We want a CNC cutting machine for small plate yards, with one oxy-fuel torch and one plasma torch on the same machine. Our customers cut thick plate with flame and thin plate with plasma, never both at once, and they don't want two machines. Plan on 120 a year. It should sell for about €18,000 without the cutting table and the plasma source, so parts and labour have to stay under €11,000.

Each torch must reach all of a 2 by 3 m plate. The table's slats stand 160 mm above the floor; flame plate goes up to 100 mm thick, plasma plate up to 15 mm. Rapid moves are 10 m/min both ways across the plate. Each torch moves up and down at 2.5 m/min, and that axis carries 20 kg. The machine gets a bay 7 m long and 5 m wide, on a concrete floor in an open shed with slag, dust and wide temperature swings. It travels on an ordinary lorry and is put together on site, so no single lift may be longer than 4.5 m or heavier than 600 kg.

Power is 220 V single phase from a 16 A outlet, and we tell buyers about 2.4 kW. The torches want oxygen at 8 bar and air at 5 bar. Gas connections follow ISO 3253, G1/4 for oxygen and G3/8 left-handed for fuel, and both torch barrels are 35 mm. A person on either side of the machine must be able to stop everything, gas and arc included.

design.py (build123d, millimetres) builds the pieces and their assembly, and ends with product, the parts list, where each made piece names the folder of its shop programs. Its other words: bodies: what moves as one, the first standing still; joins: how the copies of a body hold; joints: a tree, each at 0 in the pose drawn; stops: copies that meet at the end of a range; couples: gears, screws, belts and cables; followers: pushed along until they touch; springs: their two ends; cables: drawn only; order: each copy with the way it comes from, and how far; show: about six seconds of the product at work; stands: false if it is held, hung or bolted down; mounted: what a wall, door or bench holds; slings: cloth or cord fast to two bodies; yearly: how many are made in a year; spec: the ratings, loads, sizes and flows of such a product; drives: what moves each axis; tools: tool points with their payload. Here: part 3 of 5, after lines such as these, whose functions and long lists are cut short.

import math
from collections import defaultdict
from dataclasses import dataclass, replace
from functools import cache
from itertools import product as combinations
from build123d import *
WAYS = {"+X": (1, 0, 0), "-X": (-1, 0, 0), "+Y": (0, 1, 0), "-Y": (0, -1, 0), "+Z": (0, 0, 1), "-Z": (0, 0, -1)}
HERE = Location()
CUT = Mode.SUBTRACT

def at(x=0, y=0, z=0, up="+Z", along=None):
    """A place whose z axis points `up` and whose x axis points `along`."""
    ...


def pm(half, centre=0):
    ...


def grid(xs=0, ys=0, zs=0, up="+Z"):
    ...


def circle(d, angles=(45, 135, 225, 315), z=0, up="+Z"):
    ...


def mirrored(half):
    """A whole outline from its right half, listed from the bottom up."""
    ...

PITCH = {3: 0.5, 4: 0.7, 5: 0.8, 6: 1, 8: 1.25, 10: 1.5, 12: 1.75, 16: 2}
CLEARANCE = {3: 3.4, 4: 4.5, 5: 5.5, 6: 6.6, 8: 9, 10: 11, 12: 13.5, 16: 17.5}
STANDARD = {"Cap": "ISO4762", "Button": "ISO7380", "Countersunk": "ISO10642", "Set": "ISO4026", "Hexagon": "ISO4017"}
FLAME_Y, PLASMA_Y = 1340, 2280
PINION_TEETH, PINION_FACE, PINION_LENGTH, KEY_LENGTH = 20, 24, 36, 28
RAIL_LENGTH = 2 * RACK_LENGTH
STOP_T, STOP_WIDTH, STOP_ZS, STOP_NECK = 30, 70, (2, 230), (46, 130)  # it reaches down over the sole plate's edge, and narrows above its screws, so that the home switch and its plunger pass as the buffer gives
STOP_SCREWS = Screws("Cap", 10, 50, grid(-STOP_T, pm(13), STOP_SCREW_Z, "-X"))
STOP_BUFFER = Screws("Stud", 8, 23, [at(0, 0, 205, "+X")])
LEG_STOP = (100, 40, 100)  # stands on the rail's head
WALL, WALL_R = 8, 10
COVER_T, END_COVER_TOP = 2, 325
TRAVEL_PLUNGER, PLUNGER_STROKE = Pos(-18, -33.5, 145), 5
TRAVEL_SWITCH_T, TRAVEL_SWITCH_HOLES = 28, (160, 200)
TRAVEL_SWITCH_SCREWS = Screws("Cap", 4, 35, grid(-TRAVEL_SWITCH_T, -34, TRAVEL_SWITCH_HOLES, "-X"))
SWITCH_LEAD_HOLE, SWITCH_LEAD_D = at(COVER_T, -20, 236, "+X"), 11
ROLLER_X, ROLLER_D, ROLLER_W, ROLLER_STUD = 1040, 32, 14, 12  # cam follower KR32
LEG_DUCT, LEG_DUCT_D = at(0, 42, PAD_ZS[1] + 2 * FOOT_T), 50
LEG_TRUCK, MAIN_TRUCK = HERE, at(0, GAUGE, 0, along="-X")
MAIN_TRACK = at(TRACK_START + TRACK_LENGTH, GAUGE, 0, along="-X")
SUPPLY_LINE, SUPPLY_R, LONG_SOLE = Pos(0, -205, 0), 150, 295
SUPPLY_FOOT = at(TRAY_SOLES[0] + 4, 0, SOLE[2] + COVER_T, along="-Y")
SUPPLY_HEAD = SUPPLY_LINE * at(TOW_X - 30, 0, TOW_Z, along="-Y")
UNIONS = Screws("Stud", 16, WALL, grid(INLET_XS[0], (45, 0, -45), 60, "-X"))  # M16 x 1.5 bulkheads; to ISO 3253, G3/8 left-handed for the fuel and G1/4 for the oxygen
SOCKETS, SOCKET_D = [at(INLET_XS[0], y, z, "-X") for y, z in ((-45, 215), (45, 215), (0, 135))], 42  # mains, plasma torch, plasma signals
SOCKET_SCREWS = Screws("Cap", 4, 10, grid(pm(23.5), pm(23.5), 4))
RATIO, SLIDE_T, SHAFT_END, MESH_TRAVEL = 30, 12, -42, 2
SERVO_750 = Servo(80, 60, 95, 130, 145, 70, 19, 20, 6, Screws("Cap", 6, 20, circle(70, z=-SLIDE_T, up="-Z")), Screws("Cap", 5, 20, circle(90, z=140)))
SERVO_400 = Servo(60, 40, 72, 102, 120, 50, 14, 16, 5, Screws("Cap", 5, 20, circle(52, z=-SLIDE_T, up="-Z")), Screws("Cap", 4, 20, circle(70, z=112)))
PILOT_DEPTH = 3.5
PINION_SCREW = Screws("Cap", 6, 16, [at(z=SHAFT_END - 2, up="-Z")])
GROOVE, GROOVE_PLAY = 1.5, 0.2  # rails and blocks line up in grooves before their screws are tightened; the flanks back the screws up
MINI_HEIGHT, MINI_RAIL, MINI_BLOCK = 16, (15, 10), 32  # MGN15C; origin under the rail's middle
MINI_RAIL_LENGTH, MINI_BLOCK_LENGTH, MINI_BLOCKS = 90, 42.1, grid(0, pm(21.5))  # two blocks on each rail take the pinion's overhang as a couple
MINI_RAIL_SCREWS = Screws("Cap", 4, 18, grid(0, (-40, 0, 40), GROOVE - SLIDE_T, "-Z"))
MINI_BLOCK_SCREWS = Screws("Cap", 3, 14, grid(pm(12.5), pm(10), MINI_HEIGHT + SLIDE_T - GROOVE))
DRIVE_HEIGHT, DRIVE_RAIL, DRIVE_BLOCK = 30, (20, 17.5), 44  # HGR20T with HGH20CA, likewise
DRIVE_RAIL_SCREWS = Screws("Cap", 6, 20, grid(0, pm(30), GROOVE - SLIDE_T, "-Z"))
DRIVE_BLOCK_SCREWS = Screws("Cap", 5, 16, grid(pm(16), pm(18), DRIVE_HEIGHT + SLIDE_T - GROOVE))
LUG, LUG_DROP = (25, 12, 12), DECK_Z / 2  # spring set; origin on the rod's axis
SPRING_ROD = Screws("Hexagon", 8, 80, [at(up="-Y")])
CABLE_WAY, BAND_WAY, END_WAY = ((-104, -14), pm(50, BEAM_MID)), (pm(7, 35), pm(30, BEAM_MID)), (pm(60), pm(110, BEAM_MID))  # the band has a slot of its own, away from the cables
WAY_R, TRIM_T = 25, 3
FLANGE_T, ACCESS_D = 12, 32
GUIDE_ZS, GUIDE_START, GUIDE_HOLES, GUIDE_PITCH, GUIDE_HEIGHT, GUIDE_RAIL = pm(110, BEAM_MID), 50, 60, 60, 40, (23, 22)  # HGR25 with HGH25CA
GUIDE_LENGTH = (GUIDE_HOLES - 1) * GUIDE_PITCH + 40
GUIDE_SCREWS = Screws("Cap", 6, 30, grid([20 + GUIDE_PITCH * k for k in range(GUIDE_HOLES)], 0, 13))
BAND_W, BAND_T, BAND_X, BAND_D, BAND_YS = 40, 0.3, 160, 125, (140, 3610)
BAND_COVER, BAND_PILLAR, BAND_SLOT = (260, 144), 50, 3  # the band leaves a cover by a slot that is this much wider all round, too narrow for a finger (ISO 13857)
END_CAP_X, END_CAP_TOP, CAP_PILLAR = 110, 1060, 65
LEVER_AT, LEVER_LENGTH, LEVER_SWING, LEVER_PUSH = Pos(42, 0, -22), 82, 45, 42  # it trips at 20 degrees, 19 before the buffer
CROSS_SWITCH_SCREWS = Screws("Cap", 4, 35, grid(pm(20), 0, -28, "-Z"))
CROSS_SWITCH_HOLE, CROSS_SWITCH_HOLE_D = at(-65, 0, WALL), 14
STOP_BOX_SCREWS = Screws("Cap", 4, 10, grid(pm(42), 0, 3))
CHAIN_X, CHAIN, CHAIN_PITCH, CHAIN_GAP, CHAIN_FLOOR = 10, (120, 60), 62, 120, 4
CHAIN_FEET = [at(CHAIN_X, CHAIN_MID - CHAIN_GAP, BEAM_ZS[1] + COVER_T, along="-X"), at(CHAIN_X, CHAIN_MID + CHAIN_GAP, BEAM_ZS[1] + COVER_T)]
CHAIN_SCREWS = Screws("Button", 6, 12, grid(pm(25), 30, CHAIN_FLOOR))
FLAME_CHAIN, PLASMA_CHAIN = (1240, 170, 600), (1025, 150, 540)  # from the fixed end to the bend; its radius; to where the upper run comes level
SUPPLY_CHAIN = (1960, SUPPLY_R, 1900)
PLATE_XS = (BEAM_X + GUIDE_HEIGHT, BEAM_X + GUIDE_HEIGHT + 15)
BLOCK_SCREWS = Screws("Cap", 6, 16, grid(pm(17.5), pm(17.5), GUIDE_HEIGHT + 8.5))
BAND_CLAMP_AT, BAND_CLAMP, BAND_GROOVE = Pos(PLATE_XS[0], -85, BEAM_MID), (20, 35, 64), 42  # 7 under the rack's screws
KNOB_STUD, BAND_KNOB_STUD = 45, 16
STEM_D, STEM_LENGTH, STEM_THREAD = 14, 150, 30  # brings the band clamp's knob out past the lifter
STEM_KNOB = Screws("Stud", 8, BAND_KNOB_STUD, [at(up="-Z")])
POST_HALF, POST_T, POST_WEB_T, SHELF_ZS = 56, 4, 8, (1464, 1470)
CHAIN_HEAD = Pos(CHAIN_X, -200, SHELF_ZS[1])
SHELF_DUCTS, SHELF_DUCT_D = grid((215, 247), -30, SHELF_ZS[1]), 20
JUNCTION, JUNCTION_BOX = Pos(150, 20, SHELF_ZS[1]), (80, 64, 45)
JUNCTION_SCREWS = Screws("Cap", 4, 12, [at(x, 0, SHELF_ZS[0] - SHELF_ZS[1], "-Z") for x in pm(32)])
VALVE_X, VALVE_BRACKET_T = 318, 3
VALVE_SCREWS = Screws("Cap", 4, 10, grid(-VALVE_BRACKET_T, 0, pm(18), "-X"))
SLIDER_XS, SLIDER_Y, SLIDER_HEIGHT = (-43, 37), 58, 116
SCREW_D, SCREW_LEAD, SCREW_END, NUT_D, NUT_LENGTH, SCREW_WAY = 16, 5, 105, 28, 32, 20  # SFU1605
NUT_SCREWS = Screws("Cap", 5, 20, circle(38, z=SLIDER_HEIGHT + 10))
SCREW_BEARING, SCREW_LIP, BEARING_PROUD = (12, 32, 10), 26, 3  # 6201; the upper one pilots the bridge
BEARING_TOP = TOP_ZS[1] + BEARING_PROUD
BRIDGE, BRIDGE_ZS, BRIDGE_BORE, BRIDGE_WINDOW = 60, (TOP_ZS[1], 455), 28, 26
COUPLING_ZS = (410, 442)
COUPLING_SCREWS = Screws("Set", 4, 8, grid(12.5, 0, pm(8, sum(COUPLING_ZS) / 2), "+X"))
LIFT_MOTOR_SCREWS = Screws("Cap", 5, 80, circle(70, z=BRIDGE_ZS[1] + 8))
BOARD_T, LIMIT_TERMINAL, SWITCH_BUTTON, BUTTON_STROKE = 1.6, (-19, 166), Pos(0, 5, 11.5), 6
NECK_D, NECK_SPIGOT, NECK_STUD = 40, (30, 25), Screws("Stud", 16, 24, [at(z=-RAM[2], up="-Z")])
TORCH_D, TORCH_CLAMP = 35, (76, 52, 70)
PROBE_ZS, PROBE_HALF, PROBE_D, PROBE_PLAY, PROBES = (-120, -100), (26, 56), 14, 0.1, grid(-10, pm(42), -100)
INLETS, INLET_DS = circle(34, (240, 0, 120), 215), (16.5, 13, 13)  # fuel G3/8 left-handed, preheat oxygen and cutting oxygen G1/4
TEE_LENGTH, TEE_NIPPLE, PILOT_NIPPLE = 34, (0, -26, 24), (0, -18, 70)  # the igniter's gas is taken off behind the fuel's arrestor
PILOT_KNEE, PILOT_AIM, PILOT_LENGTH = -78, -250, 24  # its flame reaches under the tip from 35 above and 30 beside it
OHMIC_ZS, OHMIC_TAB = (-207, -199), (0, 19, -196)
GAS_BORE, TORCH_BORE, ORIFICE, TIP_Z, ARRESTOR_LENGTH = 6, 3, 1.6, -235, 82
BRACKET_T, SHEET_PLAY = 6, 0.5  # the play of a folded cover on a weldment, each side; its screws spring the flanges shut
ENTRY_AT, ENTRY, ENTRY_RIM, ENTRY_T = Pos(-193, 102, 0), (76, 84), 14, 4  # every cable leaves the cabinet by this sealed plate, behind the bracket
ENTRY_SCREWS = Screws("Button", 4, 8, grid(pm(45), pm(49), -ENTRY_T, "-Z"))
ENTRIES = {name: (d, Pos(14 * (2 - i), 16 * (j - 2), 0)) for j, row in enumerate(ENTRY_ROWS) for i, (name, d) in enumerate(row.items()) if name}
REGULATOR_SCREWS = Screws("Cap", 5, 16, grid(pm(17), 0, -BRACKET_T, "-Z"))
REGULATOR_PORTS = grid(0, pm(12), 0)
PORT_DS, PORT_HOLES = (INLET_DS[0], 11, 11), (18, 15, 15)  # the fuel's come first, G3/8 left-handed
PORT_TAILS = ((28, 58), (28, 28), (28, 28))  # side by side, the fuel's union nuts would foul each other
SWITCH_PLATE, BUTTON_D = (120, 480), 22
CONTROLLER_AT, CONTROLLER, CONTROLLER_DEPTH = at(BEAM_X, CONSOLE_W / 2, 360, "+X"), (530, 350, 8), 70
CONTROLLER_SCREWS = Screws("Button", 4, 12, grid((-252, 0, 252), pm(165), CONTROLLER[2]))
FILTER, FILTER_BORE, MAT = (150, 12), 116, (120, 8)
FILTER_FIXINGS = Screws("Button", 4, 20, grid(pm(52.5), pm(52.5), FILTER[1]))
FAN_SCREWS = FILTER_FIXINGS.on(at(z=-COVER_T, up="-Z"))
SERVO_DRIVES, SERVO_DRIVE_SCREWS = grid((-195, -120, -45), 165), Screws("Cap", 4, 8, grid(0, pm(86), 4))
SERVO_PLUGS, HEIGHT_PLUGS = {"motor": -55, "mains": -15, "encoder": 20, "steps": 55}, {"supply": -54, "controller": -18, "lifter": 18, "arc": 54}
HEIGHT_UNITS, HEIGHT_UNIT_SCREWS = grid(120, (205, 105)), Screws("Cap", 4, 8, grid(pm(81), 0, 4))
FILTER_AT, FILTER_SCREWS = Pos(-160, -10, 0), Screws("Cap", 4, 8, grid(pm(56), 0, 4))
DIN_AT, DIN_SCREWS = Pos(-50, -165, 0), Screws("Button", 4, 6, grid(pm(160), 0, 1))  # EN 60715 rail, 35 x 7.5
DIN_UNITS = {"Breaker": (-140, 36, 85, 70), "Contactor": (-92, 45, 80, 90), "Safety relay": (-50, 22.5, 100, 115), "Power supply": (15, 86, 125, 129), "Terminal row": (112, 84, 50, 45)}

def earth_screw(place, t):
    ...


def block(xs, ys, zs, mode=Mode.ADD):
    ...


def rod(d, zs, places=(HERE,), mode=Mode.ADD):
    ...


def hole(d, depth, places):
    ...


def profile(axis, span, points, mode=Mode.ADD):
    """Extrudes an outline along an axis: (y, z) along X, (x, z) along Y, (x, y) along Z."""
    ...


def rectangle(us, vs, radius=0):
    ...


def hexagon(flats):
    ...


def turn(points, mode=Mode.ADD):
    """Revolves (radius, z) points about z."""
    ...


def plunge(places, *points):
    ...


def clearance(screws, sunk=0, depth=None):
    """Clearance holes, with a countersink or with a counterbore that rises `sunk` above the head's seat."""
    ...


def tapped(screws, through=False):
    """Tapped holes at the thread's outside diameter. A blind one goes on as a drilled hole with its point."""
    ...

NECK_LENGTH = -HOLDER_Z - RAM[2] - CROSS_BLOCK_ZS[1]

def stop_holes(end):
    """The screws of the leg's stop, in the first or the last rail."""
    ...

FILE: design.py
@cache
def make_buffer(size, d, length):
    with BuildPart() as buffer:
        rod(size[0], (0, size[1]))
        rod(d, (-length, 0))
    return buffer.part

@cache
def make_eye_bolt():
    with BuildPart() as bolt:
        rod(12, (-20.5, 0))
        turn([(0, 0), (15, 0), (15, 5), (8, 12), (0, 12)])
        with Locations(at(0, 0, 28, "+Y")):
            Torus(21, 6)
    return bolt.part


@cache
def make_roller_stud():
    with BuildPart() as stud_:
        turn([(0, -16.1), (10.5, -16.1), (10.5, -15.1), (7, -15.1), (7, -0.9), (10.5, -0.9), (10.5, 0), (ROLLER_STUD / 2, 0), (ROLLER_STUD / 2, 26), (0, 26)])
    return stud_.part


@cache
def make_roller():
    with BuildPart() as roller:
        rod(ROLLER_D, (-ROLLER_W - 1, -1))
        rod(14.06, (-ROLLER_W - 1, -1), mode=CUT)
    return roller.part


@cache
def make_travel_switch():
    with BuildPart() as switch:
        profile("X", (-TRAVEL_SWITCH_T, 0), rectangle((-56, -26), (145, 215), 4))
        rod(12, (0, 6), [at(-14, -41, 215)])
        with Locations(TRAVEL_PLUNGER * Pos(0, 0, 1.5)):
            Box(10.06, 5.06, 3, mode=CUT)
        with Locations(TRAVEL_PLUNGER * Pos(0, 0, 4.5 + PLUNGER_STROKE / 2)):
            Box(14.06, 5.06, 3 + PLUNGER_STROKE, mode=CUT)
        clearance(TRAVEL_SWITCH_SCREWS)
    return switch.part


@cache
def make_travel_switch_plunger():
    with BuildPart() as plunger:
        block(pm(5), pm(2.5), (-22, 3))
        block(pm(7), pm(2.5), (3, 6))
        rod(12, pm(2.5), [at(0, 0, -22, "+Y")])
    return plunger.part


@cache
def make_cross_switch():
    with BuildPart() as switch:
        profile("Z", (-28, 0), rectangle(pm(35), pm(15), 4))
        rod(20, (0, 16), [LEVER_AT])
        plunge([LEVER_AT], (0, 0), (3.03, 0), (3.03, 7.95), (5.03, 7.95), (5.03, 12.05), (0, 12.05))
        rod(12, (35, 42), [at(0, 0, -18, "-X")])
        clearance(CROSS_SWITCH_SCREWS)
    return switch.part


@cache
def make_cross_switch_lever():
    with BuildPart() as lever:
        turn([(0, -12), (6, -12), (6, -0.05), (3, -0.05), (3, 8), (5, 8), (5, 12), (0, 12)])
        rod(4, (0, LEVER_LENGTH), [at(0, 0, -6, "+X")])
    return lever.part


@cache
def make_reducer_case(servo):
    half = servo.frame / 2
    with BuildPart() as case:
        rod(servo.pilot - 0.03, (-3, 0))
        rod(servo.frame, (0, servo.gear_length))
        profile("Z", (servo.gear_length, servo.stack), rectangle(pm(half), pm(half), 5))
        hub = servo.shaft + 12
        turn([(0, -3), (servo.output / 2 + 2.03, -3), (servo.output / 2 + 2.03, 29.95), (half - 10, 29.95), (half - 10, 50.05), (6.03, 50.05), (6.03, servo.gear_length - 3.05), (hub / 2 + 1, servo.gear_length - 3.05), (hub / 2 + 1, servo.stack - PILOT_DEPTH), (servo.motor_pilot / 2, servo.stack - PILOT_DEPTH), (servo.motor_pilot / 2, servo.stack), (0, servo.stack)], CUT)
        tapped(servo.flange_screws)
        tapped(servo.motor_screws)
    return case.part


def keyseat(servo, mode):
    with BuildSketch(Plane.YZ.offset(servo.key_floor)) as sketch:
        with Locations((0, SHAFT_END + PINION_LENGTH / 2)):
            SlotOverall(KEY_LENGTH, servo.key, rotation=90)
    extrude(sketch.sketch, servo.key, mode=mode)


@cache
def make_reducer_output(servo):
    r, collar, shoulder = servo.output / 2 - 0.01, servo.output / 2 + 2, SHAFT_END + PINION_LENGTH
    with BuildPart() as shaft:
        turn([(0, SHAFT_END + 0.5), (r - 0.5, SHAFT_END + 0.5), (r, SHAFT_END + 1), (r, shoulder), (collar, shoulder), (collar, 30), (servo.frame / 2 - 11, 30), (servo.frame / 2 - 11, 50), (0, 50)])
        keyseat(servo, CUT)
        tapped(PINION_SCREW)
    return shaft.part


@cache
def make_key(servo):
    with BuildPart() as key:
        keyseat(servo, Mode.ADD)
    return key.part


def keyed_shaft(servo, zs, mode):
    rod(servo.shaft, zs, mode=mode)
    block((0, servo.shaft / 2 + 2), pm(2.5), zs, mode)


@cache
def make_reducer_input(servo):
    with BuildPart() as sun:
        rod(12, (50.1, servo.gear_length))
        rod(servo.shaft + 12, (servo.gear_length - 3, servo.stack - 4))
        keyed_shaft(servo, (servo.stack - 29, servo.stack), CUT)
    return sun.part


@cache
def make_servo_case(servo):
    half, z0, z1 = servo.frame / 2, servo.stack, servo.stack + servo.motor_length
    waist = 0.4 * half
    with BuildPart() as case:
        rod(servo.motor_pilot - 0.03, (z0 - 3, z0))
        profile("Z", (z0, z0 + 10), rectangle(pm(half), pm(half), 5))
        profile("Z", (z0 + 10, z1 - 25), mirrored([(waist, -half), (half, -waist), (half, waist), (waist, half)]))
        rod(servo.frame - 6, (z1 - 25, z1))  # encoder
        for z in (z1 - 45, z1 - 13):  # keyed plugs for power and encoder
            rod(18, (half - 5, half + 10), [at(0, 0, z, "+X")])
        r = servo.shaft / 2 + 0.03
        turn([(0, z0 - 3), (r, z0 - 3), (r, z0 + 14.95), (half - 14, z0 + 14.95), (half - 14, z1 - 44.95), (r, z1 - 44.95), (r, z1 - 29), (0, z1 - 29)], CUT)
        clearance(servo.motor_screws)
    return case.part


@cache
def make_servo_rotor(servo):
    z0, z1 = servo.stack, servo.stack + servo.motor_length
    with BuildPart() as rotor:
        keyed_shaft(servo, (z0 - 29, z0 - 4), Mode.ADD)
        rod(servo.shaft, (z0 - 4, z1 - 30))
        rod(servo.frame - 30, (z0 + 15, z1 - 45))
    return rotor.part


def rail_section(width, height, play=0):
    """A profile rail with its two ball grooves."""
    w, z = width / 2 + play, 0.55 * height
    return mirrored([(w, -play), (w, z - 3 + play), (w - 2.5, z - 1 + play), (w - 2.5, z + 1 - play), (w, z + 3 - play), (w, height + play)])


@cache
def make_mini_rail():
    with BuildPart() as rail:
        profile("Y", pm(MINI_RAIL_LENGTH / 2), rail_section(*MINI_RAIL))
        tapped(MINI_RAIL_SCREWS, through=True)
    return rail.part


@cache
def make_mini_block():
    with BuildPart() as carriage:
        block(pm(MINI_BLOCK / 2), pm(MINI_BLOCK_LENGTH / 2), (4, MINI_HEIGHT))
        profile("Y", pm(MINI_BLOCK_LENGTH / 2), rail_section(*MINI_RAIL, 0.03), CUT)
        tapped(MINI_BLOCK_SCREWS)
    return carriage.part


@cache
def make_drive_rail():
    with BuildPart() as rail:
        profile("Y", pm(45), rail_section(*DRIVE_RAIL))
        tapped(DRIVE_RAIL_SCREWS)
    return rail.part


@cache
def make_drive_block():
    with BuildPart() as carriage:
        block(pm(DRIVE_BLOCK / 2), pm(25.25), (4.6, DRIVE_HEIGHT))
        block(pm(DRIVE_BLOCK / 2 - 1), pm(38.75), (5, DRIVE_HEIGHT - 2))  # end caps with wipers
        profile("Y", pm(40), rail_section(*DRIVE_RAIL, 0.03), CUT)
        tapped(DRIVE_BLOCK_SCREWS)
    return carriage.part


@cache
def make_guide_rail():
    with BuildPart() as rail:
        profile("X", (0, GUIDE_LENGTH), rail_section(*GUIDE_RAIL))
        clearance(GUIDE_SCREWS, sunk=9)
    return rail.part


@cache
def make_guide_block():
    with BuildPart() as carriage:
        block(pm(29), pm(24), (5.5, GUIDE_HEIGHT))
        block(pm(42), pm(23), (6, GUIDE_HEIGHT - 2))  # end caps with wipers
        profile("X", pm(43), rail_section(*GUIDE_RAIL, 0.03), CUT)
        tapped(BLOCK_SCREWS)
    return carriage.part


@cache
def make_steel_band():
    with BuildPart() as band:
        with BuildSketch(Plane.XY.offset(-BAND_W / 2)):
            with Locations((0, (BAND_YS[1] - BAND_YS[0]) / 2)):
                SlotCenterToCenter(BAND_YS[1] - BAND_YS[0], BAND_D, rotation=90)
                SlotCenterToCenter(BAND_YS[1] - BAND_YS[0], BAND_D - 2 * BAND_T, rotation=90, mode=CUT)
        extrude(amount=BAND_W)
    return band.part


@cache
def make_pillar(length):
    with BuildPart() as pillar:
        profile("Z", (0, length), hexagon(10))
        rod(6, (-10, 0))
        hole(6, 12, [at(z=length)])
    return pillar.part


@cache
def make_plug():
    r = ACCESS_D / 2
    with BuildPart() as plug:
        turn([(0, 0), (r - 1.2, 0), (r - 1.2, -WALL - 4), (r - 0.4, -WALL - 4), (r + 0.4, -WALL - 0.1), (r - 0.2, -WALL - 0.1), (r - 0.2, 0), (r + 2.5, 0), (r + 2.5, 1.5), (0, 1.5)])
    return plug.part


@cache
def make_mesh_plug():
    r = ACCESS_D / 2
    with BuildPart() as plug:
        turn([(0, 0), (r - 2, 0), (r - 2, 1 - WALL), (r - 0.5, 1 - WALL), (r + 0.3, 3 - WALL), (r + 0.3, 0), (r + 2.5, 0), (r + 2.5, 1.5), (0, 1.5)])
    return plug.part


@cache
def make_grommet(d, t):
    r = d / 2
    with BuildPart() as grommet:
        turn([(0.6 * r, -t - 2), (r, -t - 2), (r + 1, -t), (r, -t), (r, 0), (r + 2, 0), (r + 2, 2), (0.6 * r, 2)])
    return grommet.part


@cache
def make_duct_bush():
    r = LEG_DUCT_D / 2
    with BuildPart() as bush:
        turn([(r - 3, -20), (r - 1, -20), (r + 0.6, -17), (r + 0.6, 0), (r + 4, 0), (r + 4, 3), (r - 1, 3), (r - 3, 1)])
    return bush.part


@cache
def make_edge_trim():
    def way(wider):
        return rectangle(*((low - wider, high + wider) for low, high in CABLE_WAY), WAY_R + wider)

    with BuildPart() as trim:
        profile("Y", (WALL, WALL + 2), way(4))
        profile("Y", (0, WALL), way(0))
        profile("Y", (-2, 0), way(1))
        profile("Y", pm(20), way(-TRIM_T), CUT)
    return trim.part


@cache
def make_star_knob(stud_length):
    with BuildPart() as knob:
        rod(8, (-stud_length, 0))
        rod(18, (0, 14))
        rod(40, (14, 27))
        rod(12, (14, 27), circle(46, range(0, 360, 60)), CUT)
    return knob.part


def mushroom(z=0):
    turn([(r, z + h) for r, h in ((0, 0), (14.5, 0), (14.5, 10), (9, 10), (9, 20), (20, 20), (20, 27), (13, 32), (0, 33))])


@cache
def make_stop_box():
    with BuildPart() as box:
        profile("Z", (0, 50), rectangle(pm(34), pm(34), 6))
        block(pm(48), pm(8), (0, 3))
        clearance(STOP_BOX_SCREWS)
    return box.part


@cache
def make_stop_knob():
    with BuildPart() as knob:
        mushroom(50)
    return knob.part


def chain_corners(size, head):
    """The corners of the chain's middle line in (y, z) from its fixed end: lower run, bend, and upper run back to the carriage."""
    run, radius, level = size
    low, high, head_y = CHAIN[1] / 2, head.position.Z + CHAIN[1] / 2, min((head * Pos(0, y, 0)).position.Y for y in (0, 60))
    reach = Vector(level - run, high - low - radius)
    angle = math.atan2(reach.Y, reach.X) - math.acos(radius / reach.length)
    return radius, [(0, low), (run + radius, low), (run + radius, low + radius + radius * math.tan(angle / 2)), (level, high), (head_y, high)]


def chain_line(radius, corners):
    start, bend, top, knee, head = (Vector(*corner) for corner in corners)
    leave = top + (knee - top).normalized() * (top.Y - bend.Y - radius)
    enter = bend - Vector(radius, 0)
    return Wire([Edge.make_line(start, enter), Edge.make_three_point_arc(enter, bend + Vector(0, radius), leave), Edge.make_line(leave, knee), Edge.make_line(knee, head)])


SUPPLY_START = MAIN_TRACK * SUPPLY_LINE * SUPPLY_FOOT
CHAIN_HEADS = [*(foot.inverse() * Pos(0, y, 0) * CHAIN_HEAD for foot, y in zip(CHAIN_FEET, (FLAME_Y, PLASMA_Y))), SUPPLY_START.inverse() * MAIN_TRUCK * SUPPLY_HEAD]
CHAIN_CORNERS = [chain_corners(size, head) for size, head in zip((FLAME_CHAIN, PLASMA_CHAIN, SUPPLY_CHAIN), CHAIN_HEADS)]


@cache
def make_cable_chain(which):
    """Side links with a gap at each pivot, cross bars above and below, and a bracket at each end."""
    line, half, height = chain_line(*CHAIN_CORNERS[which]), CHAIN[0] / 2, CHAIN[1]
    count = round(line.length / CHAIN_PITCH)
    pivots = [line.position_at(k / count) for k in range(count + 1)]
    links = [Location((a + b) / 2, math.degrees(math.atan2(b.Y - a.Y, b.X - a.X))) for a, b in zip(pivots, pivots[1:])]
    reach = line.length / count / 2

    def edge(*corners):
        return [tuple((link * Pos(u, v)).position)[:2] for link in links for u, v in corners]

    above, below = (edge((-reach, side * height / 5), (7 - reach, side * height / 2), (reach - 7, side * height / 2)) for side in (1, -1))
    with BuildPart() as chain:
        for xs in ((-half, 8 - half), (half - 8, half)):
            profile("X", xs, below + above[::-1])
        with BuildSketch(Plane.YZ.offset(8 - half)):
            with Locations(*(link * Pos(0, z) for link in links[1:-1] for z in pm(height / 2 - 3.5))):
                Rectangle(36, 6)
        extrude(amount=2 * half - 16, clean=False)
        ends = [HERE, CHAIN_HEADS[which]]
        with Locations(*(end * Pos(0, 30, CHAIN_FLOOR / 2) for end in ends)):
            Box(2 * half - 8, 36, CHAIN_FLOOR)
        clearance(CHAIN_SCREWS.on(*ends), depth=CHAIN_FLOOR)
    return chain.part


@cache
def make_junction_box():
    with BuildPart() as box:
        profile("Z", (0, JUNCTION_BOX[2]), rectangle(pm(JUNCTION_BOX[0] / 2), pm(JUNCTION_BOX[1] / 2), 6))
        tapped(JUNCTION_SCREWS)
    return box.part


@cache
def make_gas_valve(d):
    with BuildPart() as valve:
        block((0, 32), pm(16), pm(28))
        rod(d, (-125, 100), [Pos(16, 0)])
        for z in (-115, -75, -45, 32, 72):  # unions and the needle valve's body
            profile("Z", (z, z + 16), [(16 + u, v) for u, v in hexagon(22)])
        rod(GAS_BORE, (-125, 100), [Pos(16, 0)], CUT)
        tapped(VALVE_SCREWS)
    return valve.part


@cache
def make_valve_coil():
    with BuildPart() as coil:
        profile("X", (32, 66), rectangle(pm(14), pm(18), 5))
        rod(12, (66, 72), [at(up="+X")])
    return coil.part


@cache
def make_ball_screw():
    top = BEARING_TOP
    with BuildPart() as screw:
        rod(SCREW_D, (SCREW_END, top - 2 * SCREW_BEARING[2]))
        rod(SCREW_BEARING[0], (SCREW_END, top + 12))
        rod(10, (top, COUPLING_ZS[0] + 15))
        block((4.5, 5), pm(5), (top + 12, COUPLING_ZS[1]), CUT)
    return screw.part


@cache
def make_ball_nut():
    with BuildPart() as nut:
        rod(48, (SLIDER_HEIGHT, SLIDER_HEIGHT + 10))
        block(pm(24), pm(20), pm(50, SLIDER_HEIGHT), Mode.INTERSECT)
        rod(NUT_D - 0.03, (SLIDER_HEIGHT - NUT_LENGTH, SLIDER_HEIGHT))
        rod(SCREW_D + 0.06, pm(50, SLIDER_HEIGHT), mode=CUT)
        clearance(NUT_SCREWS, depth=10)
    return nut.part


@cache
def make_coupling():
    with BuildPart() as coupling:
        rod(25, COUPLING_ZS)
        rod(10, COUPLING_ZS, mode=CUT)
        tapped(COUPLING_SCREWS, through=2)
    return coupling.part


@cache
def make_lift_motor():
    z = BRIDGE_ZS[1]
    with BuildPart() as motor:
        rod(BRIDGE_BORE - 0.03, (z - 3, z))
        profile("Z", (z, z + 8), rectangle(pm(BRIDGE / 2), pm(BRIDGE / 2), 4))
        rod(52, (z + 8, z + 45))  # planetary head
        rod(55, (z + 45, z + 135))
        rod(48, (z + 135, z + 160))  # brake
        turn([(0, z - 3), (5.03, z - 3), (5.03, z + 14.95), (16, z + 14.95), (16, z + 25.05), (0, z + 25.05)], CUT)
        clearance(LIFT_MOTOR_SCREWS)
    return motor.part


@cache
def make_lift_motor_shaft():
    z = BRIDGE_ZS[1]
    with BuildPart() as shaft:
        rod(10, (COUPLING_ZS[1] - 15, z + 15))
        rod(30, (z + 15, z + 25))
        block((4.5, 5), pm(5), (COUPLING_ZS[0], z - 8), CUT)
    return shaft.part


@cache
def make_lifter_plug():
    with BuildPart() as plug:
        rod(16, (-16, 0))
        rod(20, (0, 20))
        rod(15, (20, 36))
    return plug.part


@cache
def make_microswitch():
    with BuildPart() as switch:
        block(pm(10), pm(5), (0, 14))
        with Locations(SWITCH_BUTTON * Pos(0, -0.5, 0)):
            Box(4.06, 1, 3.06, mode=CUT)
        with Locations(SWITCH_BUTTON * Pos(0, -1.5 - BUTTON_STROKE / 2, 0)):
            Box(6.06, 1 + BUTTON_STROKE, 3.06, mode=CUT)
    return switch.part


@cache
def make_microswitch_button():
    with BuildPart() as button:
        block(pm(2), (-1, 9), pm(1.5))
        block(pm(3), (-2, -1), pm(1.5))
    return button.part


@cache
def make_flame_torch():
    with BuildPart() as torch:
        rod(TORCH_D, (-170, 165))
        profile("Z", (-195, -170), hexagon(27))
        rod(52, (165, INLETS[0].position.Z))
        for place in circle(40, (300, 60, 180), 190, "+X"):  # needle valves
            rod(10, (0, 18), [place])
            rod(24, (18, 27), [place])
        for d, inlet in zip(INLET_DS, INLETS):
            rod(d, (0, 12), [inlet])
        rod(TORCH_BORE, (-38, 12), INLETS, CUT)
        preheat = circle(11, (300,))[0]  # fuel and preheat oxygen mix here; the cutting oxygen keeps to the middle
        for inlet, channel in zip(INLETS, (preheat, preheat, HERE)):
            across = Vector(*tuple(inlet.position - channel.position)[:2])
            rod(TORCH_BORE - 0.5, (0, across.length), [Location(Plane(channel.position + Vector(0, 0, 180), z_dir=across))], CUT)
        rod(TORCH_BORE, (-195, 183), [preheat, HERE], CUT)
    return torch.part


@cache
def make_flame_nozzle():
    with BuildPart() as nozzle:
        turn([(ORIFICE / 2, TIP_Z), (5, TIP_Z), (8, -220), (8, -195), (7, -195), (7, -198), (2.8, -198), (2.8, -195), (TORCH_BORE / 2, -195), (TORCH_BORE / 2, -228), (ORIFICE / 2, -230)])
        rod(1, (TIP_Z, -195), circle(7, range(0, 360, 60)), CUT)  # preheat flames
    return nozzle.part


@cache
def make_arrestor(d):
    with BuildPart() as arrestor:
        profile("Z", (0, 16), hexagon(d + 6))
        rod(22, (16, 62))
        rod(12, (62, ARRESTOR_LENGTH))
        rod(GAS_BORE, (0, ARRESTOR_LENGTH), mode=CUT)
        rod(d, (0, 14), mode=CUT)
    return arrestor.part


@cache
def make_pilot_tee():
    d, branch = INLET_DS[0], [at(z=TEE_NIPPLE[2], up="-Y")]
    with BuildPart() as tee:
        profile("Z", (0, TEE_LENGTH), hexagon(d + 6))
        rod(d, (TEE_LENGTH, TEE_LENGTH + 12))
        rod(7, (0, -TEE_NIPPLE[1]), branch)
        rod(GAS_BORE, (0, TEE_LENGTH + 12), mode=CUT)
        rod(TORCH_BORE, (0, -TEE_NIPPLE[1]), branch, CUT)
        rod(d, (0, 14), mode=CUT)
    return tee.part


@cache
def make_igniter():
    """Its valve lets in the pilot gas, and its spark lights it inside the tube."""
    _, y, top = PILOT_NIPPLE
    with BuildPart() as igniter:
        rod(22, (0, 85))
        rod(PROBE_D, (-45, 0))
        rod(12, (-70, -45))
        block(pm(8), (y - 7, 0), (20, 50))
        rod(7, (50, top), [Pos(0, y)])
        rod(TORCH_BORE, (28, top), [Pos(0, y)], CUT)
        rod(TORCH_BORE - 0.5, (0, -y), [at(z=31, up="-Y")], CUT)
        rod(5, (-70, 34), mode=CUT)
        hole(8, 10, [at(z=-70, up="-Z")])
    return igniter.part


@cache
def make_pilot_nozzle():
    knee = Vector(0, 0, PILOT_KNEE)
    aim = Location(Plane(knee, z_dir=Vector(0, 0, PILOT_AIM) - PROBES[0].position - knee))
    with BuildPart() as nozzle:
        with Locations(knee):
            Sphere(5)
        for d, mode in ((8, Mode.ADD), (4, CUT)):
            rod(d, (PILOT_KNEE, -62), mode=mode)
            rod(d - 0.5, (-1, PILOT_LENGTH), [aim], mode)
    return nozzle.part


@cache
def make_height_probe():
    with BuildPart() as probe:
        rod(22, (0, 75))
        rod(PROBE_D, (-45, 0))
        hole(5, 12, [at(z=-45, up="-Z")])
    return probe.part


@cache
def make_probe_ring():
    """Senses the plate round the nozzle"""
    x, y = PROBES[1].position.X, PROBES[1].position.Y
    with BuildPart() as ring:
        rod(5, (-124, -35))
        rod(4, (0, 22), [Location(Plane((0, 0, -121), z_dir=(-x, -y, 0)))])
        rod(52, (-124, -118), [Pos(-x, -y)])
        rod(44, (-124, -118), [Pos(-x, -y)], CUT)
    return ring.part


@cache
def make_plasma_torch():
    with BuildPart() as torch:
        turn([(GAS_BORE / 2, -104), (TORCH_D / 2, -104), (TORCH_D / 2, 232), (10, 245), (GAS_BORE / 2, 245)])
    return torch.part


@cache
def make_plasma_head():
    with BuildPart() as head:
        turn([(GAS_BORE / 2, -104), (GAS_BORE / 2, -195), (13, -195), (17, -170), (17, -104)])
    return head.part


@cache
def make_plasma_nozzle():
    with BuildPart() as nozzle:
        turn([(GAS_BORE / 2, -195), (GAS_BORE / 2, -226), (ORIFICE / 2, -230), (ORIFICE / 2, TIP_Z), (4, TIP_Z), (12, -218), (12, -195)])
    return nozzle.part


@cache
def make_ohmic_ring():
    """Clipped on the nozzle's insulated shield, which closes a circuit when it touches the plate."""
    with BuildPart() as ring:
        rod(27, OHMIC_ZS)
        block(pm(3), (0, OHMIC_TAB[1] + 2), pm(1, sum(OHMIC_ZS) / 2))
        rod(4, (sum(OHMIC_ZS) / 2, OHMIC_TAB[2]), [Pos(*OHMIC_TAB[:2])])
        rod(24, OHMIC_ZS, mode=CUT)
    return ring.part


@cache
def make_regulator(which):
    with BuildPart() as regulator:
        rod(48, (0, 38))
        rod(26, (38, 58))
        rod(38, (58, 74))
        rod(12, (0, 60), [at(0, 0, 18, "-Y")])
        rod(54, (6, 34), [Pos(0, -80)])  # gauge
        for port, tail in zip(REGULATOR_PORTS, PORT_TAILS[which]):
            rod(PORT_DS[which], (-tail, 0), [port])
            rod(GAS_BORE, (-tail, 26), [port], CUT)
        rod(34, (24, 32), mode=CUT)  # the diaphragm's chamber
        tapped(REGULATOR_SCREWS)
    return regulator.part


@cache
def make_gas_union(nipple):
    with BuildPart() as union:
        profile("Z", (0, 8), hexagon(22))
        rod(nipple, (8, 24))
        rod(UNIONS.d, (-WALL, 0))
        rod(11, (-28, -WALL))
        rod(GAS_BORE, (-28, 24), mode=CUT)
    return union.part


@cache
def make_socket():
    with BuildPart() as socket:
        profile("Z", (0, 4), rectangle(pm(31), pm(31), 6))
        rod(SOCKET_D - 1, (-35, 0))
        rod(46, (4, 42))
        hole(40, 30, [at(z=42)])
        rod(5, (10, 36), circle(20, (90, 210, 330)))
        clearance(SOCKET_SCREWS)
    return socket.part


SCREEN, KEYPAD, PANE_PLAY = ((-240, 120), (-105, 150)), ((140, 240), (-105, 150)), 1.5


@cache
def make_controller():
    with BuildPart() as controller:
        profile("Z", (0, CONTROLLER[2]), rectangle(pm(CONTROLLER[0] / 2), pm(CONTROLLER[1] / 2), 8))
        block(pm(238), pm(150), (-CONTROLLER_DEPTH, 0))
        for window in (SCREEN, KEYPAD):
            block(*window, (CONTROLLER[2] - 3, CONTROLLER[2]), CUT)
        with Locations(*grid([-215 + 44 * k for k in range(8)], -134, CONTROLLER[2])):
            Box(32, 20, 3)  # function keys
        block(pm(7, 190), pm(3, -134), (-4, CONTROLLER[2]), CUT)  # USB A
        clearance(CONTROLLER_SCREWS)
    return controller.part


@cache
def make_screen():
    with BuildPart() as screen:
        block(*((low + PANE_PLAY, high - PANE_PLAY) for low, high in SCREEN), (CONTROLLER[2] - 3, CONTROLLER[2] - 1))
    return screen.part


@cache
def make_keypad():
    with BuildPart() as keypad:
        block(*KEYPAD, (CONTROLLER[2] - 3, CONTROLLER[2]))
        with Locations(*grid([154 + 24 * k for k in range(4)], [-85 + 27 * k for k in range(9)], CONTROLLER[2])):
            Box(18, 18, 3)
    return keypad.part


@cache
def make_push_button():
    with BuildPart() as button:
        rod(29, (0, 8))
        rod(22, (8, 12))
        rod(BUTTON_D, (-42, 0))
    return button.part


@cache
def make_stop_button():
    with BuildPart() as button:
        mushroom()
        rod(BUTTON_D, (-42, 0))
    return button.part


@cache
def make_fan():
    with BuildPart() as fan:
        profile("Z", (0, 38), rectangle(pm(60), pm(60), 6))
        rod(114, (0, 38), mode=CUT)
        rod(48, (2, 36))
        with Locations(*(place * Rot(55, 0, 0) for place in circle(81, range(0, 360, 72), 19))):
            Box(38, 2, 34)
        hole(FAN_SCREWS.d, FAN_SCREWS.length + 4, FAN_SCREWS.places)
    return fan.part


@cache
def make_fan_guard():
    with BuildPart() as guard:
        for d in range(116, 10, -16):
            rod(d, (38, 40))
            rod(d - 4, (38, 40), mode=CUT)
        with Locations(*circle(0, (45, 135), 39)):
            Box(132, 2, 2)
    return guard.part


@cache
def make_filter_grille():
    with BuildPart() as grille:
        profile("Z", (0, FILTER[1]), rectangle(pm(FILTER[0] / 2), pm(FILTER[0] / 2), 8))
        rod(MAT[0], (0, MAT[1]), mode=CUT)
        for y in range(-48, 49, 12):
            block(pm(math.floor(math.sqrt((FILTER_BORE / 2) ** 2 - (abs(y) + 4) ** 2))), pm(4, y), (0, FILTER[1]), CUT)
        clearance(FILTER_FIXINGS)
    return grille.part


@cache
def make_cable_entry():
    """A frame with a rubber membrane, which each cable pierces."""
    with BuildPart() as entry:
        profile("Z", (-ENTRY_T, 0), rectangle(*(pm(size / 2 + ENTRY_RIM) for size in ENTRY), 6))
        profile("Z", (0, 10), rectangle(*(pm(size / 2) for size in ENTRY), 3))
        for d, place in ENTRIES.values():
            rod(d, pm(20), [place], CUT)
        clearance(ENTRY_SCREWS)
    return entry.part


@cache
def make_servo_drive():
    with BuildPart() as drive:
        block(pm(27), pm(92), (0, 4))
        block(pm(27), pm(78), (4, 140))
        with Locations(*grid(-22, [-60 + 12 * k for k in range(11)], 70)):
            Box(10, 7, 120, mode=CUT)  # heat sink
        with Locations(*grid(6, list(SERVO_PLUGS.values()), 145)):
            Box(16, 28, 10)
        clearance(SERVO_DRIVE_SCREWS)
    return drive.part


@cache
def make_height_unit():
    with BuildPart() as unit:
        block(pm(88), pm(38), (0, 4))
        block(pm(73), pm(38), (4, 45))
        with Locations(*grid(list(HEIGHT_PLUGS.values()), 0, 50)):
            Box(30, 14, 10)
        clearance(HEIGHT_UNIT_SCREWS)
    return unit.part


@cache
def make_mains_filter():
    with BuildPart() as unit:
        block(pm(63), pm(12), (0, 4))
        profile("Z", (0, 45), rectangle(pm(48), pm(28), 5))
        clearance(FILTER_SCREWS)
    return unit.part


@cache
def make_din_rail():
    with BuildPart() as rail:
        profile("X", pm(170), mirrored([(13.5, 0), (13.5, 6.5), (17.5, 6.5), (17.5, 7.5), (12.5, 7.5), (12.5, 1)]))
        clearance(DIN_SCREWS)
    return rail.part


@cache
def make_din_unit(name):
    _, width, height, depth = DIN_UNITS[name]
    with BuildPart() as unit:
        profile("X", pm(width / 2), mirrored([(17.55, 7.5), (17.55, 6.45), (17, 6.45), (18.5, 4), (height / 2, 4), (height / 2, depth - 15), (height / 4, depth - 15), (height / 4, depth)]))
    return unit.part


@cache
def make_earth_lug():
    with BuildPart() as lug:
        block(pm(6), (-20, 6), (0, 1))
        hole(CLEARANCE[6], 1, [at(z=1)])
    return lug.part


# ---------------------------------------------------------------- parts list

STEEL, SHEET, ALUMINIUM, C45 = "mild steel S235", "steel DC01", "aluminium 6061-T6", "steel C45"
RED, BLACK, GREY, BLACKENED, ZINC, PALE = "#d40a1c paint", "#29272a paint", "#9b98a1 paint", "blackened steel", "zinc steel", "#e9e6e0 paint"
MADE = {
    (STEEL, RED): ["Leg inner cheek", "Leg outer cheek", "Leg skin", "Leg pad", "Main inner cheek", "Main outer cheek", "Main skin", "Main pad", "Drive bulkhead", "Main bulkhead", "Roller plate", "Jack block", "Axle boss",
                   "Beam front", "Beam top", "Beam bottom", "Beam back", "Diaphragm", "Beam near end", "Beam far end", "Beam foot", "Rack ledge", "Cross stop"],
    (SHEET, RED): ["End cover", "Switch cover", "Band cover", "Nip guard", "Hand cover", "End cap"],
    (STEEL, BLACK): ["Sole plate", "Sole plate long", "Tow arm", "End stop", "End plate", "Leg stop", "Flame carriage", "Plasma carriage", "Post cheek", "Arched cheek", "Post web", "Post shelf", "Bracket flange", "Gas panel", "Bracket cheek", "Inlet plate", "Bracket end", "Bracket top"],
    (SHEET, BLACK): ["Supply tray", "Travel guard", "Cross guard", "Motor hood", "Valve bracket", "Lifter cover", "Motor cover", "Bracket belly"],
    (SHEET, GREY): ["Console floor", "Console side", "Console front", "Console back", "Desk top", "Desk bottom", "Console roof", "Console door"],
    (SHEET, "#6c7486 paint"): ["Chain trough", "Switch plate"],
    (SHEET, PALE): ["Service cover"],
    (STEEL, GREY): ["Console rib"],
    (STEEL, BLACKENED): ["Rail clip", "Fishplate", "Limit cam", "Home cam", "Axle cap", "Axle sleeve", "Bearing sleeve", "Travel slide", "Travel deck", "Cross slide", "Cross deck", "Spring post", "Short post", "Spring lug", "Spring sleeve", "Band spacer", "Band bracket", "Tension block", "Band clamp", "Knob stem"],
    (STEEL, ZINC): ["Tilt plate", "Breakaway plate", "Mounting panel"],
    (C45, "steel"): ["Wheel", "Rail rack", "Band pin"],
    (C45, BLACKENED): ["Beam rack", "Eccentric bush"],
    (C45, "chrome"): ["Holder bar"],
    ("hardened shaft steel", "chrome"): ["Axle", "Lifter shaft"],
    ("case-hardening steel 16MnCr5", "steel"): ["Travel pinion", "Cross pinion"],
    ("spring steel", BLACKENED): ["Mesh spring"],
    ("brass C360", "brass"): ["Scraper", "Band pad"],
    (ALUMINIUM, "aluminium"): ["Band wheel", "Slider", "Bushing spacer", "Motor bridge", "Lifter top", "Ram", "Holder neck", "Cross block", "Torch clamp", "Magnet disc", "Probe bracket"],
    (ALUMINIUM, "black anodised aluminium"): ["Lifter back", "Lifter bottom", "Lifter lid"],
    ("felt", "dark grey felt"): ["Ram wiper"],
    ("FR4", "green"): ["Limit board", "Relay board"],
}
PIECES = {name: {"folder": name.lower().replace(" ", "_"), "material": material, "finish": finish} for (material, finish), names in MADE.items() for name in names}


def thread(place, d, start, end, male=False, pitch=None):
    """A thread from `start` to `end` along a place's z."""
    return {"male": male, "d": d, "pitch": pitch or PITCH[d], "from": list((place * Pos(0, 0, start)).position), "to": list((place * Pos(0, 0, end)).position)}


def threads(screws, grip, end=None):
    """The tapped holes that take these screws behind `grip` mm of other pieces."""
    return [thread(place, screws.d, -grip, -(end or screws.length + math.ceil(1.5 * PITCH[screws.d]))) for place in screws.places]


def buy(name, sold_as, finish=None, material=None, grams=None, threads=None, **more):
    PIECES[name] = {key: value for key, value in dict(bought=sold_as, finish=finish, material=material, grams=grams, threads=threads, **more).items() if value}


def buy_unit(sold_as, *parts):
    for name, *rest in parts:
        buy(name, sold_as, *rest)


for name in ("Spring post", "Short post"):
    PIECES[name]["threads"] = [thread(at(up="+Y"), SPRING_ROD.d, 0, LUG[1])]
PIECES["Ram"]["threads"] = threads(NECK_STUD, 0)
PIECES["Knob stem"]["threads"] = [thread(HERE, STEM_KNOB.d, STEM_LENGTH - STEM_THREAD + 3, STEM_LENGTH, male=True), *threads(STEM_KNOB, 0)]
for name in ("Flame carriage", "Plasma carriage"):
    PIECES[name]["threads"] = [thread(BAND_CLAMP_AT * at(up="+X"), STEM_KNOB.d, 0, PLATE_XS[1] - PLATE_XS[0])]
PIECES["Holder neck"]["threads"] = [thread(HERE, 16, NECK_LENGTH + 4, NECK_LENGTH + NECK_STUD.length, male=True)]

for name, standard in {"Nut M4": "ISO4032 M4", "Nut M6": "ISO4032 M6", "Lock nut M8": "ISO7040 M8", "Nut M12": "ISO4032 M12", "Thin nut M10": "ISO4035 M10", "Roller nut": "ISO4035 M12x1.5", "Bearing nut": "ISO4035 M12x1",
                       "Dowel": "ISO2338 12x36", "Ram dowel": "ISO2338 8x20", "Tilt pin": "ISO2338 8x70", "Plate pin": "ISO2338 3x8", "Magnet": "MAGNET 20x10", "Sensor nut": "ISO4035 M8x1", "Clinch nut": "CLINCH M4", "Ball": "BALL 8",
                       "Screw bearing inner": "BEARING 6201", "Screw bearing outer": "BEARING 6201"}.items():
    buy(name, standard)
buy_unit("sealed ball bearing 6205-2RS", ("Wheel bearing outer", "steel", "bearing steel 100Cr6", 85), ("Wheel bearing inner", "steel", "bearing steel 100Cr6", 45))
buy_unit("sealed ball bearing 6002-2RS", ("Band bearing outer", "steel", "bearing steel 100Cr6", 20), ("Band bearing inner", "steel", "bearing steel 100Cr6", 10))
RAIL_THREADS = threads(STOP_SCREWS.on(HERE, at(RAIL_LENGTH, along="-X")), STOP_T)
buy("Rail", "rail 24 kg/m, head milled, 2 m section", "#8f8574 steel", "steel", 48000, RAIL_THREADS)
for end, name in enumerate(("Rear stop rail", "Front stop rail")):
    buy(name, f"rail 24 kg/m, head milled, 2 m section, tapped for the {name[:-5].lower()}", "#8f8574 steel", "steel", 48000, RAIL_THREADS + threads(stop_holes(end), LEG_STOP[2]))
buy("Travel buffer", "rubber buffer 40 x 30 with M8 stud", "black rubber", "steel", 75, [thread(HERE, STOP_BUFFER.d, 0, -STOP_BUFFER.length, male=True)])
buy("Buffer", "rubber buffer 20 x 20 with M6 stud", "black rubber", "steel", 18, [thread(HERE, 6, 0, -10, male=True)])
buy("Cross buffer", "polyurethane buffer 20 x 10, 90 Shore A, with M6 stud", "black rubber", "steel", 12, [thread(HERE, 6, 0, -10, male=True)])
buy("Eye bolt", "eye bolt DIN 580 M12", ZINC, "steel", 180, [thread(HERE, 12, 0, -20.5, male=True)])
buy_unit("cam follower KR32 PP", ("Roller stud", "steel", "steel", 45, [thread(HERE, 12, 13, 26, male=True, pitch=1.5)]), ("Roller", "steel", "steel", 60))
buy_unit("limit switch with sprung roller plunger, IP65, 24 V 3 A", ("Travel switch", "#3a3d42 plastic", "zinc", 175), ("Travel switch plunger", "steel", "steel", 15))
buy_unit("limit switch with sprung rod lever, IP65, 24 V 3 A", ("Cross switch", "black plastic", "zinc", 150), ("Cross switch lever", "black paint", "steel", 20))
for name, d, t in (("Cover grommet", SWITCH_LEAD_D, COVER_T), ("Beam grommet", CROSS_SWITCH_HOLE_D, WALL), ("Shelf grommet", SHELF_DUCT_D, SHELF_ZS[1] - SHELF_ZS[0])):
    buy(name, f"rubber grommet for a hole of {d} in a wall of {t}", "black rubber", "rubber CR", d / 5)
for axis, servo, motor, grams in (("Travel", SERVO_750, "750 W 2.4 N m", (2200, 700, 2200, 650, 250)), ("Cross", SERVO_400, "400 W 1.27 N m", (1000, 300, 900, 300, 120))):
    buy_unit(f"AC servo motor 220 V {motor} with incremental encoder, flange {servo.frame}", (f"{axis} motor", "black paint", "aluminium", grams[0]), (f"{axis} rotor", "steel", "steel", grams[1]))
    buy_unit(f"planetary reducer 30:1, size {servo.frame}, keyed shaft {servo.output}", (f"{axis} reducer", BLACKENED, "steel", grams[2], threads(servo.flange_screws, SLIDE_T) + threads(servo.motor_screws, 10)),
             (f"{axis} reducer output", "steel", "steel", grams[3], threads(PINION_SCREW, 2.5)), (f"{axis} reducer input", "steel", "steel", grams[4]))
    buy(f"{axis} key", f"parallel key DIN 6885 A {servo.key}x{servo.key}x{KEY_LENGTH}", "steel", "steel", servo.key ** 2 / 5)
buy("Pinion washer", "large washer 6.6 x 25 x 2", ZINC, "steel", 7)
buy_unit("miniature linear guide MGN15, rail 90 tapped from below, with two MGN15C blocks", ("Mini rail", "steel", "steel", 95, threads(MINI_RAIL_SCREWS, SLIDE_T - GROOVE, SLIDE_T - GROOVE + MINI_RAIL[1])), ("Mini block", "steel", "steel", 59, threads(MINI_BLOCK_SCREWS, SLIDE_T - GROOVE)))

buy_unit("linear guide HGR20T x 90 with an HGH20CA block", ("Drive rail", "steel", "steel", 200, threads(DRIVE_RAIL_SCREWS, SLIDE_T - GROOVE)), ("Drive block", BLACKENED, "steel", 300, threads(DRIVE_BLOCK_SCREWS, SLIDE_T - GROOVE)))
buy_unit("linear guide HGR25 x 3580 with HGH25CA blocks", ("Guide rail", "#d8cdbd steel", "steel", 11500), ("Guide block", BLACKENED, "steel", 510, threads(BLOCK_SCREWS, 8.5)))
buy("Guide seat", "steel-filled epoxy casting resin for machine ways, 0.6 l", RED, "epoxy resin", 1150)
buy("Steel band", "steel band 40 x 0.3 with rounded edges", "#c9b49c steel", "spring steel", 690, flexible=True)  # drawn endless; it is threaded open, and its ends are lapped and riveted beside the flame carriage's clamp
for name, length in (("Band pillar", BAND_PILLAR), ("Cap pillar", CAP_PILLAR)):
    buy(name, f"hexagon spacer M6 x {length}, male and female", ZINC, "steel", round(0.65 * length), [thread(HERE, 6, 0, -10, male=True), thread(HERE, 6, length, length - 12)])
buy("Duct bush", "rubber cable bush for a hole of 50", "black rubber", "rubber CR", 15)
buy("Edge trim", "rubber edge trim, 340 long", "black rubber", "rubber EPDM", 20)
buy("Blanking plug", "push-in blanking plug 32", "#d40a1c plastic", "LDPE", 3)
buy("Mesh plug", "rubber stopper for a hole of 32, 7 deep", "#d40a1c rubber", "rubber EPDM", 3)
buy("Star knob", "star knob 40 with stud M8 x 45", "#e9e6e0 plastic", "steel", 45, [thread(HERE, 8, 0, -KNOB_STUD, male=True)])
buy("Band knob", "star knob 40 with stud M8 x 16, black", "black plastic", "steel", 35, [thread(HERE, 8, 0, -BAND_KNOB_STUD, male=True)])
buy_unit("emergency stop station, 2 NC, 24 V 3 A", ("Stop box", "yellow plastic", "PC", 130), ("Stop box knob", "red plastic", "PC", 30))
buy("Flame chain", "cable chain 45 x 100 R150 with end brackets", "#2c2b2e plastic", "PA6-GF30", 5200)
buy("Plasma chain", "cable chain 45 x 100 R150 with end brackets", "#2c2b2e plastic", "PA6-GF30", 4200)
buy("Supply chain", "cable chain 45 x 100 R150 with end brackets", "#2c2b2e plastic", "PA6-GF30", 4900)
buy("Junction box", "junction box 80 x 64 x 45 with terminals and glands", "black plastic", "PC", 160, threads(JUNCTION_SCREWS, SHELF_ZS[1] - SHELF_ZS[0]))
buy_unit("gas solenoid valve 2/2 G1/4, normally closed, oil-free, with needle valve, 24 V 8 W", ("Gas valve", "#e2d39a brass", "brass", 520, threads(VALVE_SCREWS, VALVE_BRACKET_T)), ("Valve coil", "#4a4440 plastic", "copper", 120))
buy_unit("fuel gas solenoid valve 2/2 G3/8 left-hand, normally closed, with needle valve, 24 V 8 W", ("Fuel valve", "#e2d39a brass", "brass", 560, threads(VALVE_SCREWS, VALVE_BRACKET_T)), ("Fuel valve coil", "#4a4440 plastic", "copper", 120))
buy_unit("ball screw SFU1605 x 320 with nut", ("Ball screw", "steel", "steel", 450, [thread(HERE, 12, BEARING_TOP, BEARING_TOP + 12, male=True, pitch=1)]), ("Ball nut", "steel", "steel", 190))
buy("Ball bushing", "long linear ball bushing LM16LUU", "steel", "steel", 145)
buy("End buffer", "rubber washer 15.5 x 30 x 3, 90 Shore A", "black rubber", "rubber NBR", 2)
buy("Coupling", "helical beam coupling 25 x 32, bores 10", "aluminium", "aluminium", 32, threads(COUPLING_SCREWS, 0, 7.5))
buy_unit("DC gear motor 24 V 60 W, planetary 6:1, 500 rpm, with holding brake", ("Lift motor", "black paint", "steel", 1535), ("Lift motor shaft", "steel", "steel", 85))
buy("Lifter plug", "circular power plug and socket M12, T-coded, 4 pins, 12 A", "nickel", "zinc", 30, [thread(HERE, 16, 0, -16, male=True, pitch=1.5)])
buy_unit("microswitch with overtravel plunger, 1 NC 30 V 10 A, board mounted", ("Microswitch", "black plastic", "PBT-GF30", 2), ("Microswitch button", "red plastic", "acetal (POM)", 0.1))
buy("Limit spacer", "nylon spacer M3 x 4", "white plastic", "PA6", 0.1)
buy("Relay spacer", "nylon spacer M3 x 8", "white plastic", "PA6", 0.2)
buy_unit("three-hose machine cutting torch, barrel 35", ("Flame torch", "#eadfae brass", "brass", 1900, [thread(place, d, 0, 12, male=True, pitch=1.337) for d, place in zip(INLET_DS, INLETS)]), ("Flame nozzle", "#d8c9a8 brass", "copper", 70))
buy("Arrestor", "oxygen flashback arrestor G1/4 right-hand with hose nipple", "#eadfae brass", "brass", 150, [thread(HERE, INLET_DS[1], 0, 14, pitch=1.337)])
buy("Fuel arrestor", "fuel gas flashback arrestor G3/8 left-hand with hose nipple", "#eadfae brass", "brass", 160, [thread(HERE, INLET_DS[0], 0, 14, pitch=1.337)])
buy("Pilot tee", "gas tee G3/8 left-hand with a hose nipple 4", "#eadfae brass", "brass", 95, [thread(HERE, INLET_DS[0], 0, 14, pitch=1.337), thread(HERE, INLET_DS[0], TEE_LENGTH, TEE_LENGTH + 12, male=True, pitch=1.337)])
buy("Igniter", "pilot flame igniter with gas valve and spark coil, 24 V 10 W", "#e9e6e0 paint", "stainless steel 304", 260, [thread(HERE, 8, -70, -60, pitch=1)])
buy("Pilot nozzle", "bent nozzle for the pilot flame igniter, M8 x 1 stem", "stainless steel", "stainless steel 304", 12, [thread(HERE, 8, -70, -62, male=True, pitch=1)])
buy("Height probe", "capacitive height sensor 24 V", "stainless steel", "stainless steel 304", 170, [thread(HERE, 5, -45, -33)])
buy("Probe ring", "sensing ring for the height sensor, M5 stem", "stainless steel", "stainless steel 304", 40, [thread(HERE, 5, -45, -35, male=True)])
buy_unit("machine plasma torch 100 A, barrel 35", ("Plasma torch", "#c98f62 plastic", "phenolic laminate", 650), ("Plasma head", "#f0ece4 plastic", "ceramic", 320), ("Plasma nozzle", "#b9b3a4 brass", "copper", 90))
buy("Crash sensor", "inductive proximity switch M8 x 1, 24 V", "nickel", "brass", 15, [thread(HERE, 8, 0, -40, male=True, pitch=1)])
buy("Ohmic ring", "ohmic contact clip for a plasma shield of 24", "brass", "brass", 9)
buy("Tether eye", "eye tab M6 of a steel wire lanyard", "stainless steel", "stainless steel 304", 3)
buy("Regulator", "gas filter regulator G1/4 with gauge", "#c79a52 brass", "brass", 900, threads(REGULATOR_SCREWS, BRACKET_T))
buy("Fuel regulator", "fuel gas filter regulator G3/8 left-hand with gauge, outlet port 30 longer", "#c79a52 brass", "brass", 980, threads(REGULATOR_SCREWS, BRACKET_T))
buy("Gas union", "oxygen bulkhead union M16 x 1.5, G1/4 right-hand, with non-return valve", "brass", "brass", 60, [thread(HERE, 16, 0, -WALL, male=True, pitch=1.5)])
buy("Fuel union", "fuel gas bulkhead union M16 x 1.5, G3/8 left-hand, with non-return valve", "brass", "brass", 75, [thread(HERE, 16, 0, -WALL, male=True, pitch=1.5)])
buy("Mains inlet", "appliance inlet IEC 60309 230 V 16 A, IP44, with a sealed back and gland", "blue plastic", "PA6", 110)
buy("Plasma socket", "central plasma torch connector, 100 A with air and pilot", "black plastic", "brass", 260)
buy("Signal socket", "circular flange socket, 7 pins, IP65, with a sealed back and gland", "black plastic", "PA6", 90)
buy_unit("CNC cutting controller 24 V 20 W with screen, keypad and USB", ("Controller", "#2e2f33 paint", "steel", 5900), ("Screen", "#4b4a66 plastic", "PC", 220), ("Keypad", "#d5d8cf plastic", "PET", 120))
buy("Push button", "push button 22, 24 V 3 A", "#dfe3e0 plastic", "PA6", 35, [thread(HERE, 22, 0, -20, male=True, pitch=1)])
buy("Stop button", "emergency stop button 22, 2 NC, 24 V 3 A", "red plastic", "PA6", 50, [thread(HERE, 22, 0, -20, male=True, pitch=1)])
buy("Button nut", "ring nut M22 x 1", "black plastic", "PA6", 3, [thread(HERE, 22, 0, 6, pitch=1)])
buy_unit("fan 120 x 38 with finger guard, 24 V 5 W", ("Fan", "black plastic", "PBT-GF30", 260, threads(FAN_SCREWS, FILTER[1] + COVER_T, FAN_SCREWS.length + 4)), ("Fan guard", "nickel", "steel", 40))
buy_unit("cabinet air filter for a fan of 120, with grille, seal and mat, IP54", ("Filter grille", "#9b98a1 plastic", "ABS", 110), ("Filter mat", "white felt", "felt", 6))
buy("Cable entry", "membrane cable entry plate for 25 cables, IP65", "grey plastic", "PA6", 90)
buy("Servo drive", "AC servo drive 220 V, 4.5 A, 13 A peak", "#3c3f46 plastic", "aluminium", 1200)
buy("Height unit", "torch height controller 24 V with 10 A motor bridge, brake output, and inputs for probe, ohmic contact and arc voltage", "#8c9096 paint", "steel", 520)
buy("Mains filter", "mains filter 250 V 20 A", "nickel", "steel", 420)
buy("DIN rail", "top-hat rail 35 x 7.5 x 340", ZINC, "steel", 110)
buy("Breaker", "circuit breaker 2-pole 230 V C16", "white plastic", "PA6", 220)
buy("Contactor", "contactor 25 A, 3 poles and a mirror contact, coil 24 V with suppressor", "#55585e plastic", "PA6", 400)
buy("Safety relay", "safety relay 24 V, two channels, monitored reset and feedback loop, 3 force-guided contacts 8 A", "yellow plastic", "PA6", 190)
buy("Power supply", "power supply 230 V to 24 V 20 A, 480 W", "aluminium", "aluminium", 1500)
buy("Terminal row", "terminal blocks for 24 V, 0 V and earth, with fuses", "grey plastic", "PA6", 160)
buy("Earth lug", "ring terminal M6", "tin", "copper", 2)

# ---------------------------------------------------------------- putting it together
# Every screw and stud on the moving machine goes in with threadlocker, but for knobs, covers, earth screws and those that are set.
# Clinch nuts are pressed into their sheets before welding and coating; the order puts them in after

PLACES, BODIES, JOINS = defaultdict(list), {"track": []}, []
JOINTS, COUPLES, FOLLOWERS, STOPS, SPRINGS, DRIVES, TOOLS = [], [], [], [], [], [], []


def point(place, x=0, y=0, z=0):
    return [round(v, 4) for v in (place * Pos(x, y, z)).position]


def heading(place, way):
    return [round(b - a, 4) + 0 for a, b in zip(place.position, (place * Pos(*WAYS.get(way, way))).position)]


def join(these, those, how):
    JOINS.extend([a, b, how] for a in these for b in those)


class Bench:
    """Lays copies into a frame and a body, and keeps the steps in which they go in."""

    def __init__(self, body, frame=HERE, name=None):
        self.body, self.frame, self.name, self.steps = body, frame, name, []

    def aside(self, name, frame=HERE, body=None):
        return Bench(body or self.body, self.frame * frame, name)

    def within(self, frame, body=None):
        """The same run of steps, in another frame or body."""
        bench = self.aside(self.name, frame, body)
        bench.steps = self.steps
        return bench

    def put(self, pieces, places=HERE, way="+Z", travel=300, body=None, in_place=None, **joins):
        """Each place takes one piece, or the parts of one unit. `way` is the side that it comes from, in its own frame."""
        pieces = [pieces] if isinstance(pieces, str) else pieces
        bodies = body if isinstance(body, tuple) else [body or self.body] * len(pieces)
        copies, steps = [], defaultdict(list)
        for place in places if isinstance(places, list) else [places]:
            for name, owner in zip(pieces, bodies):
                PLACES[name].append(self.frame * place)
                copies.append(f"{name}-{len(PLACES[name])}")
                BODIES.setdefault(owner, []).append(copies[-1])
                steps[tuple(heading(self.frame * place, way))].append(copies[-1])
        self.steps += [{"put": names, **({"in_place": in_place} if in_place else {"from": list(side), "travel": travel})} for side, names in steps.items()]
        for how, others in joins.items():
            join(copies, others, how)
        return copies

    def by_way_of(self, *moves):
        """The last step comes by these moves, listed from its place outward."""
        self.steps[-1] = {"put": self.steps[-1]["put"], "path": [heading(self.frame, move) for move in moves]}

    def screw(self, screws, body=None):
        name = f"{screws.kind} screw M{screws.d}x{screws.length}"
        buy(name, f"{STANDARD[screws.kind]} M{screws.d}x{screws.length}")
        return self.put(name, screws.places, travel=screws.length + 5, body=body)

    def clinch(self, sheet, places, grip=COVER_T):
        """Self-clinching nuts behind a sheet, for screws that pass `grip` mm before it."""
        self.put("Clinch nut", [place * at(z=-grip - COVER_T, up="-Z") for place in places], travel=10, press=sheet)

    def earth(self, place, t):
        """A screw of its own through a sheet, and on the bare face at `place` the lug and its nut."""
        self.screw(earth_screw(place, t))
        self.put("Earth lug", place, travel=15)
        self.put("Nut M6", place * Pos(0, 0, 1), travel=15)

    def fit(self, group, way="+Z", travel=300):
        self.steps += [{"group": group.name, "steps": group.steps}, {"put": ["@" + group.name], "from": heading(group.frame, way), "travel": travel}]


def joint(name, kind, on, place, axis, span=None, moves=None, **more):
    JOINTS.append({"name": name, "type": kind, "on": on, "moves": moves or name, "at": point(place), "axis": heading(place, axis), **({"range": list(span)} if span else {}), **more})


def stops(name, span, *pairs):
    STOPS.extend({"joint": name, "at": end, "between": list(pair)} for end, pair in zip(span, pairs))


def limit_switch(bench, name, parts, place, mover, kind, axis, stroke, pressed_by, way="+Z"):
    """A switch whose plunger or lever, at `mover`, is pushed in by these copies and springs back. Gives its case."""
    start = len(bench.steps)
    case, moving = bench.put(parts[0], place, way, 40), bench.put(parts[1], place * mover, body=name)
    bench.steps[start:] = [{**bench.steps[start], "put": case + moving}]
    span = sorted((0, stroke))
    joint(name, kind, bench.body, bench.frame * place * mover, axis, span)
    if kind == "slide":
        stops(name, span, moving + case, moving + case)
    FOLLOWERS.append({"joint": name, "between": moving + pressed_by, "toward": -1 if stroke > 0 else 1})
    return case
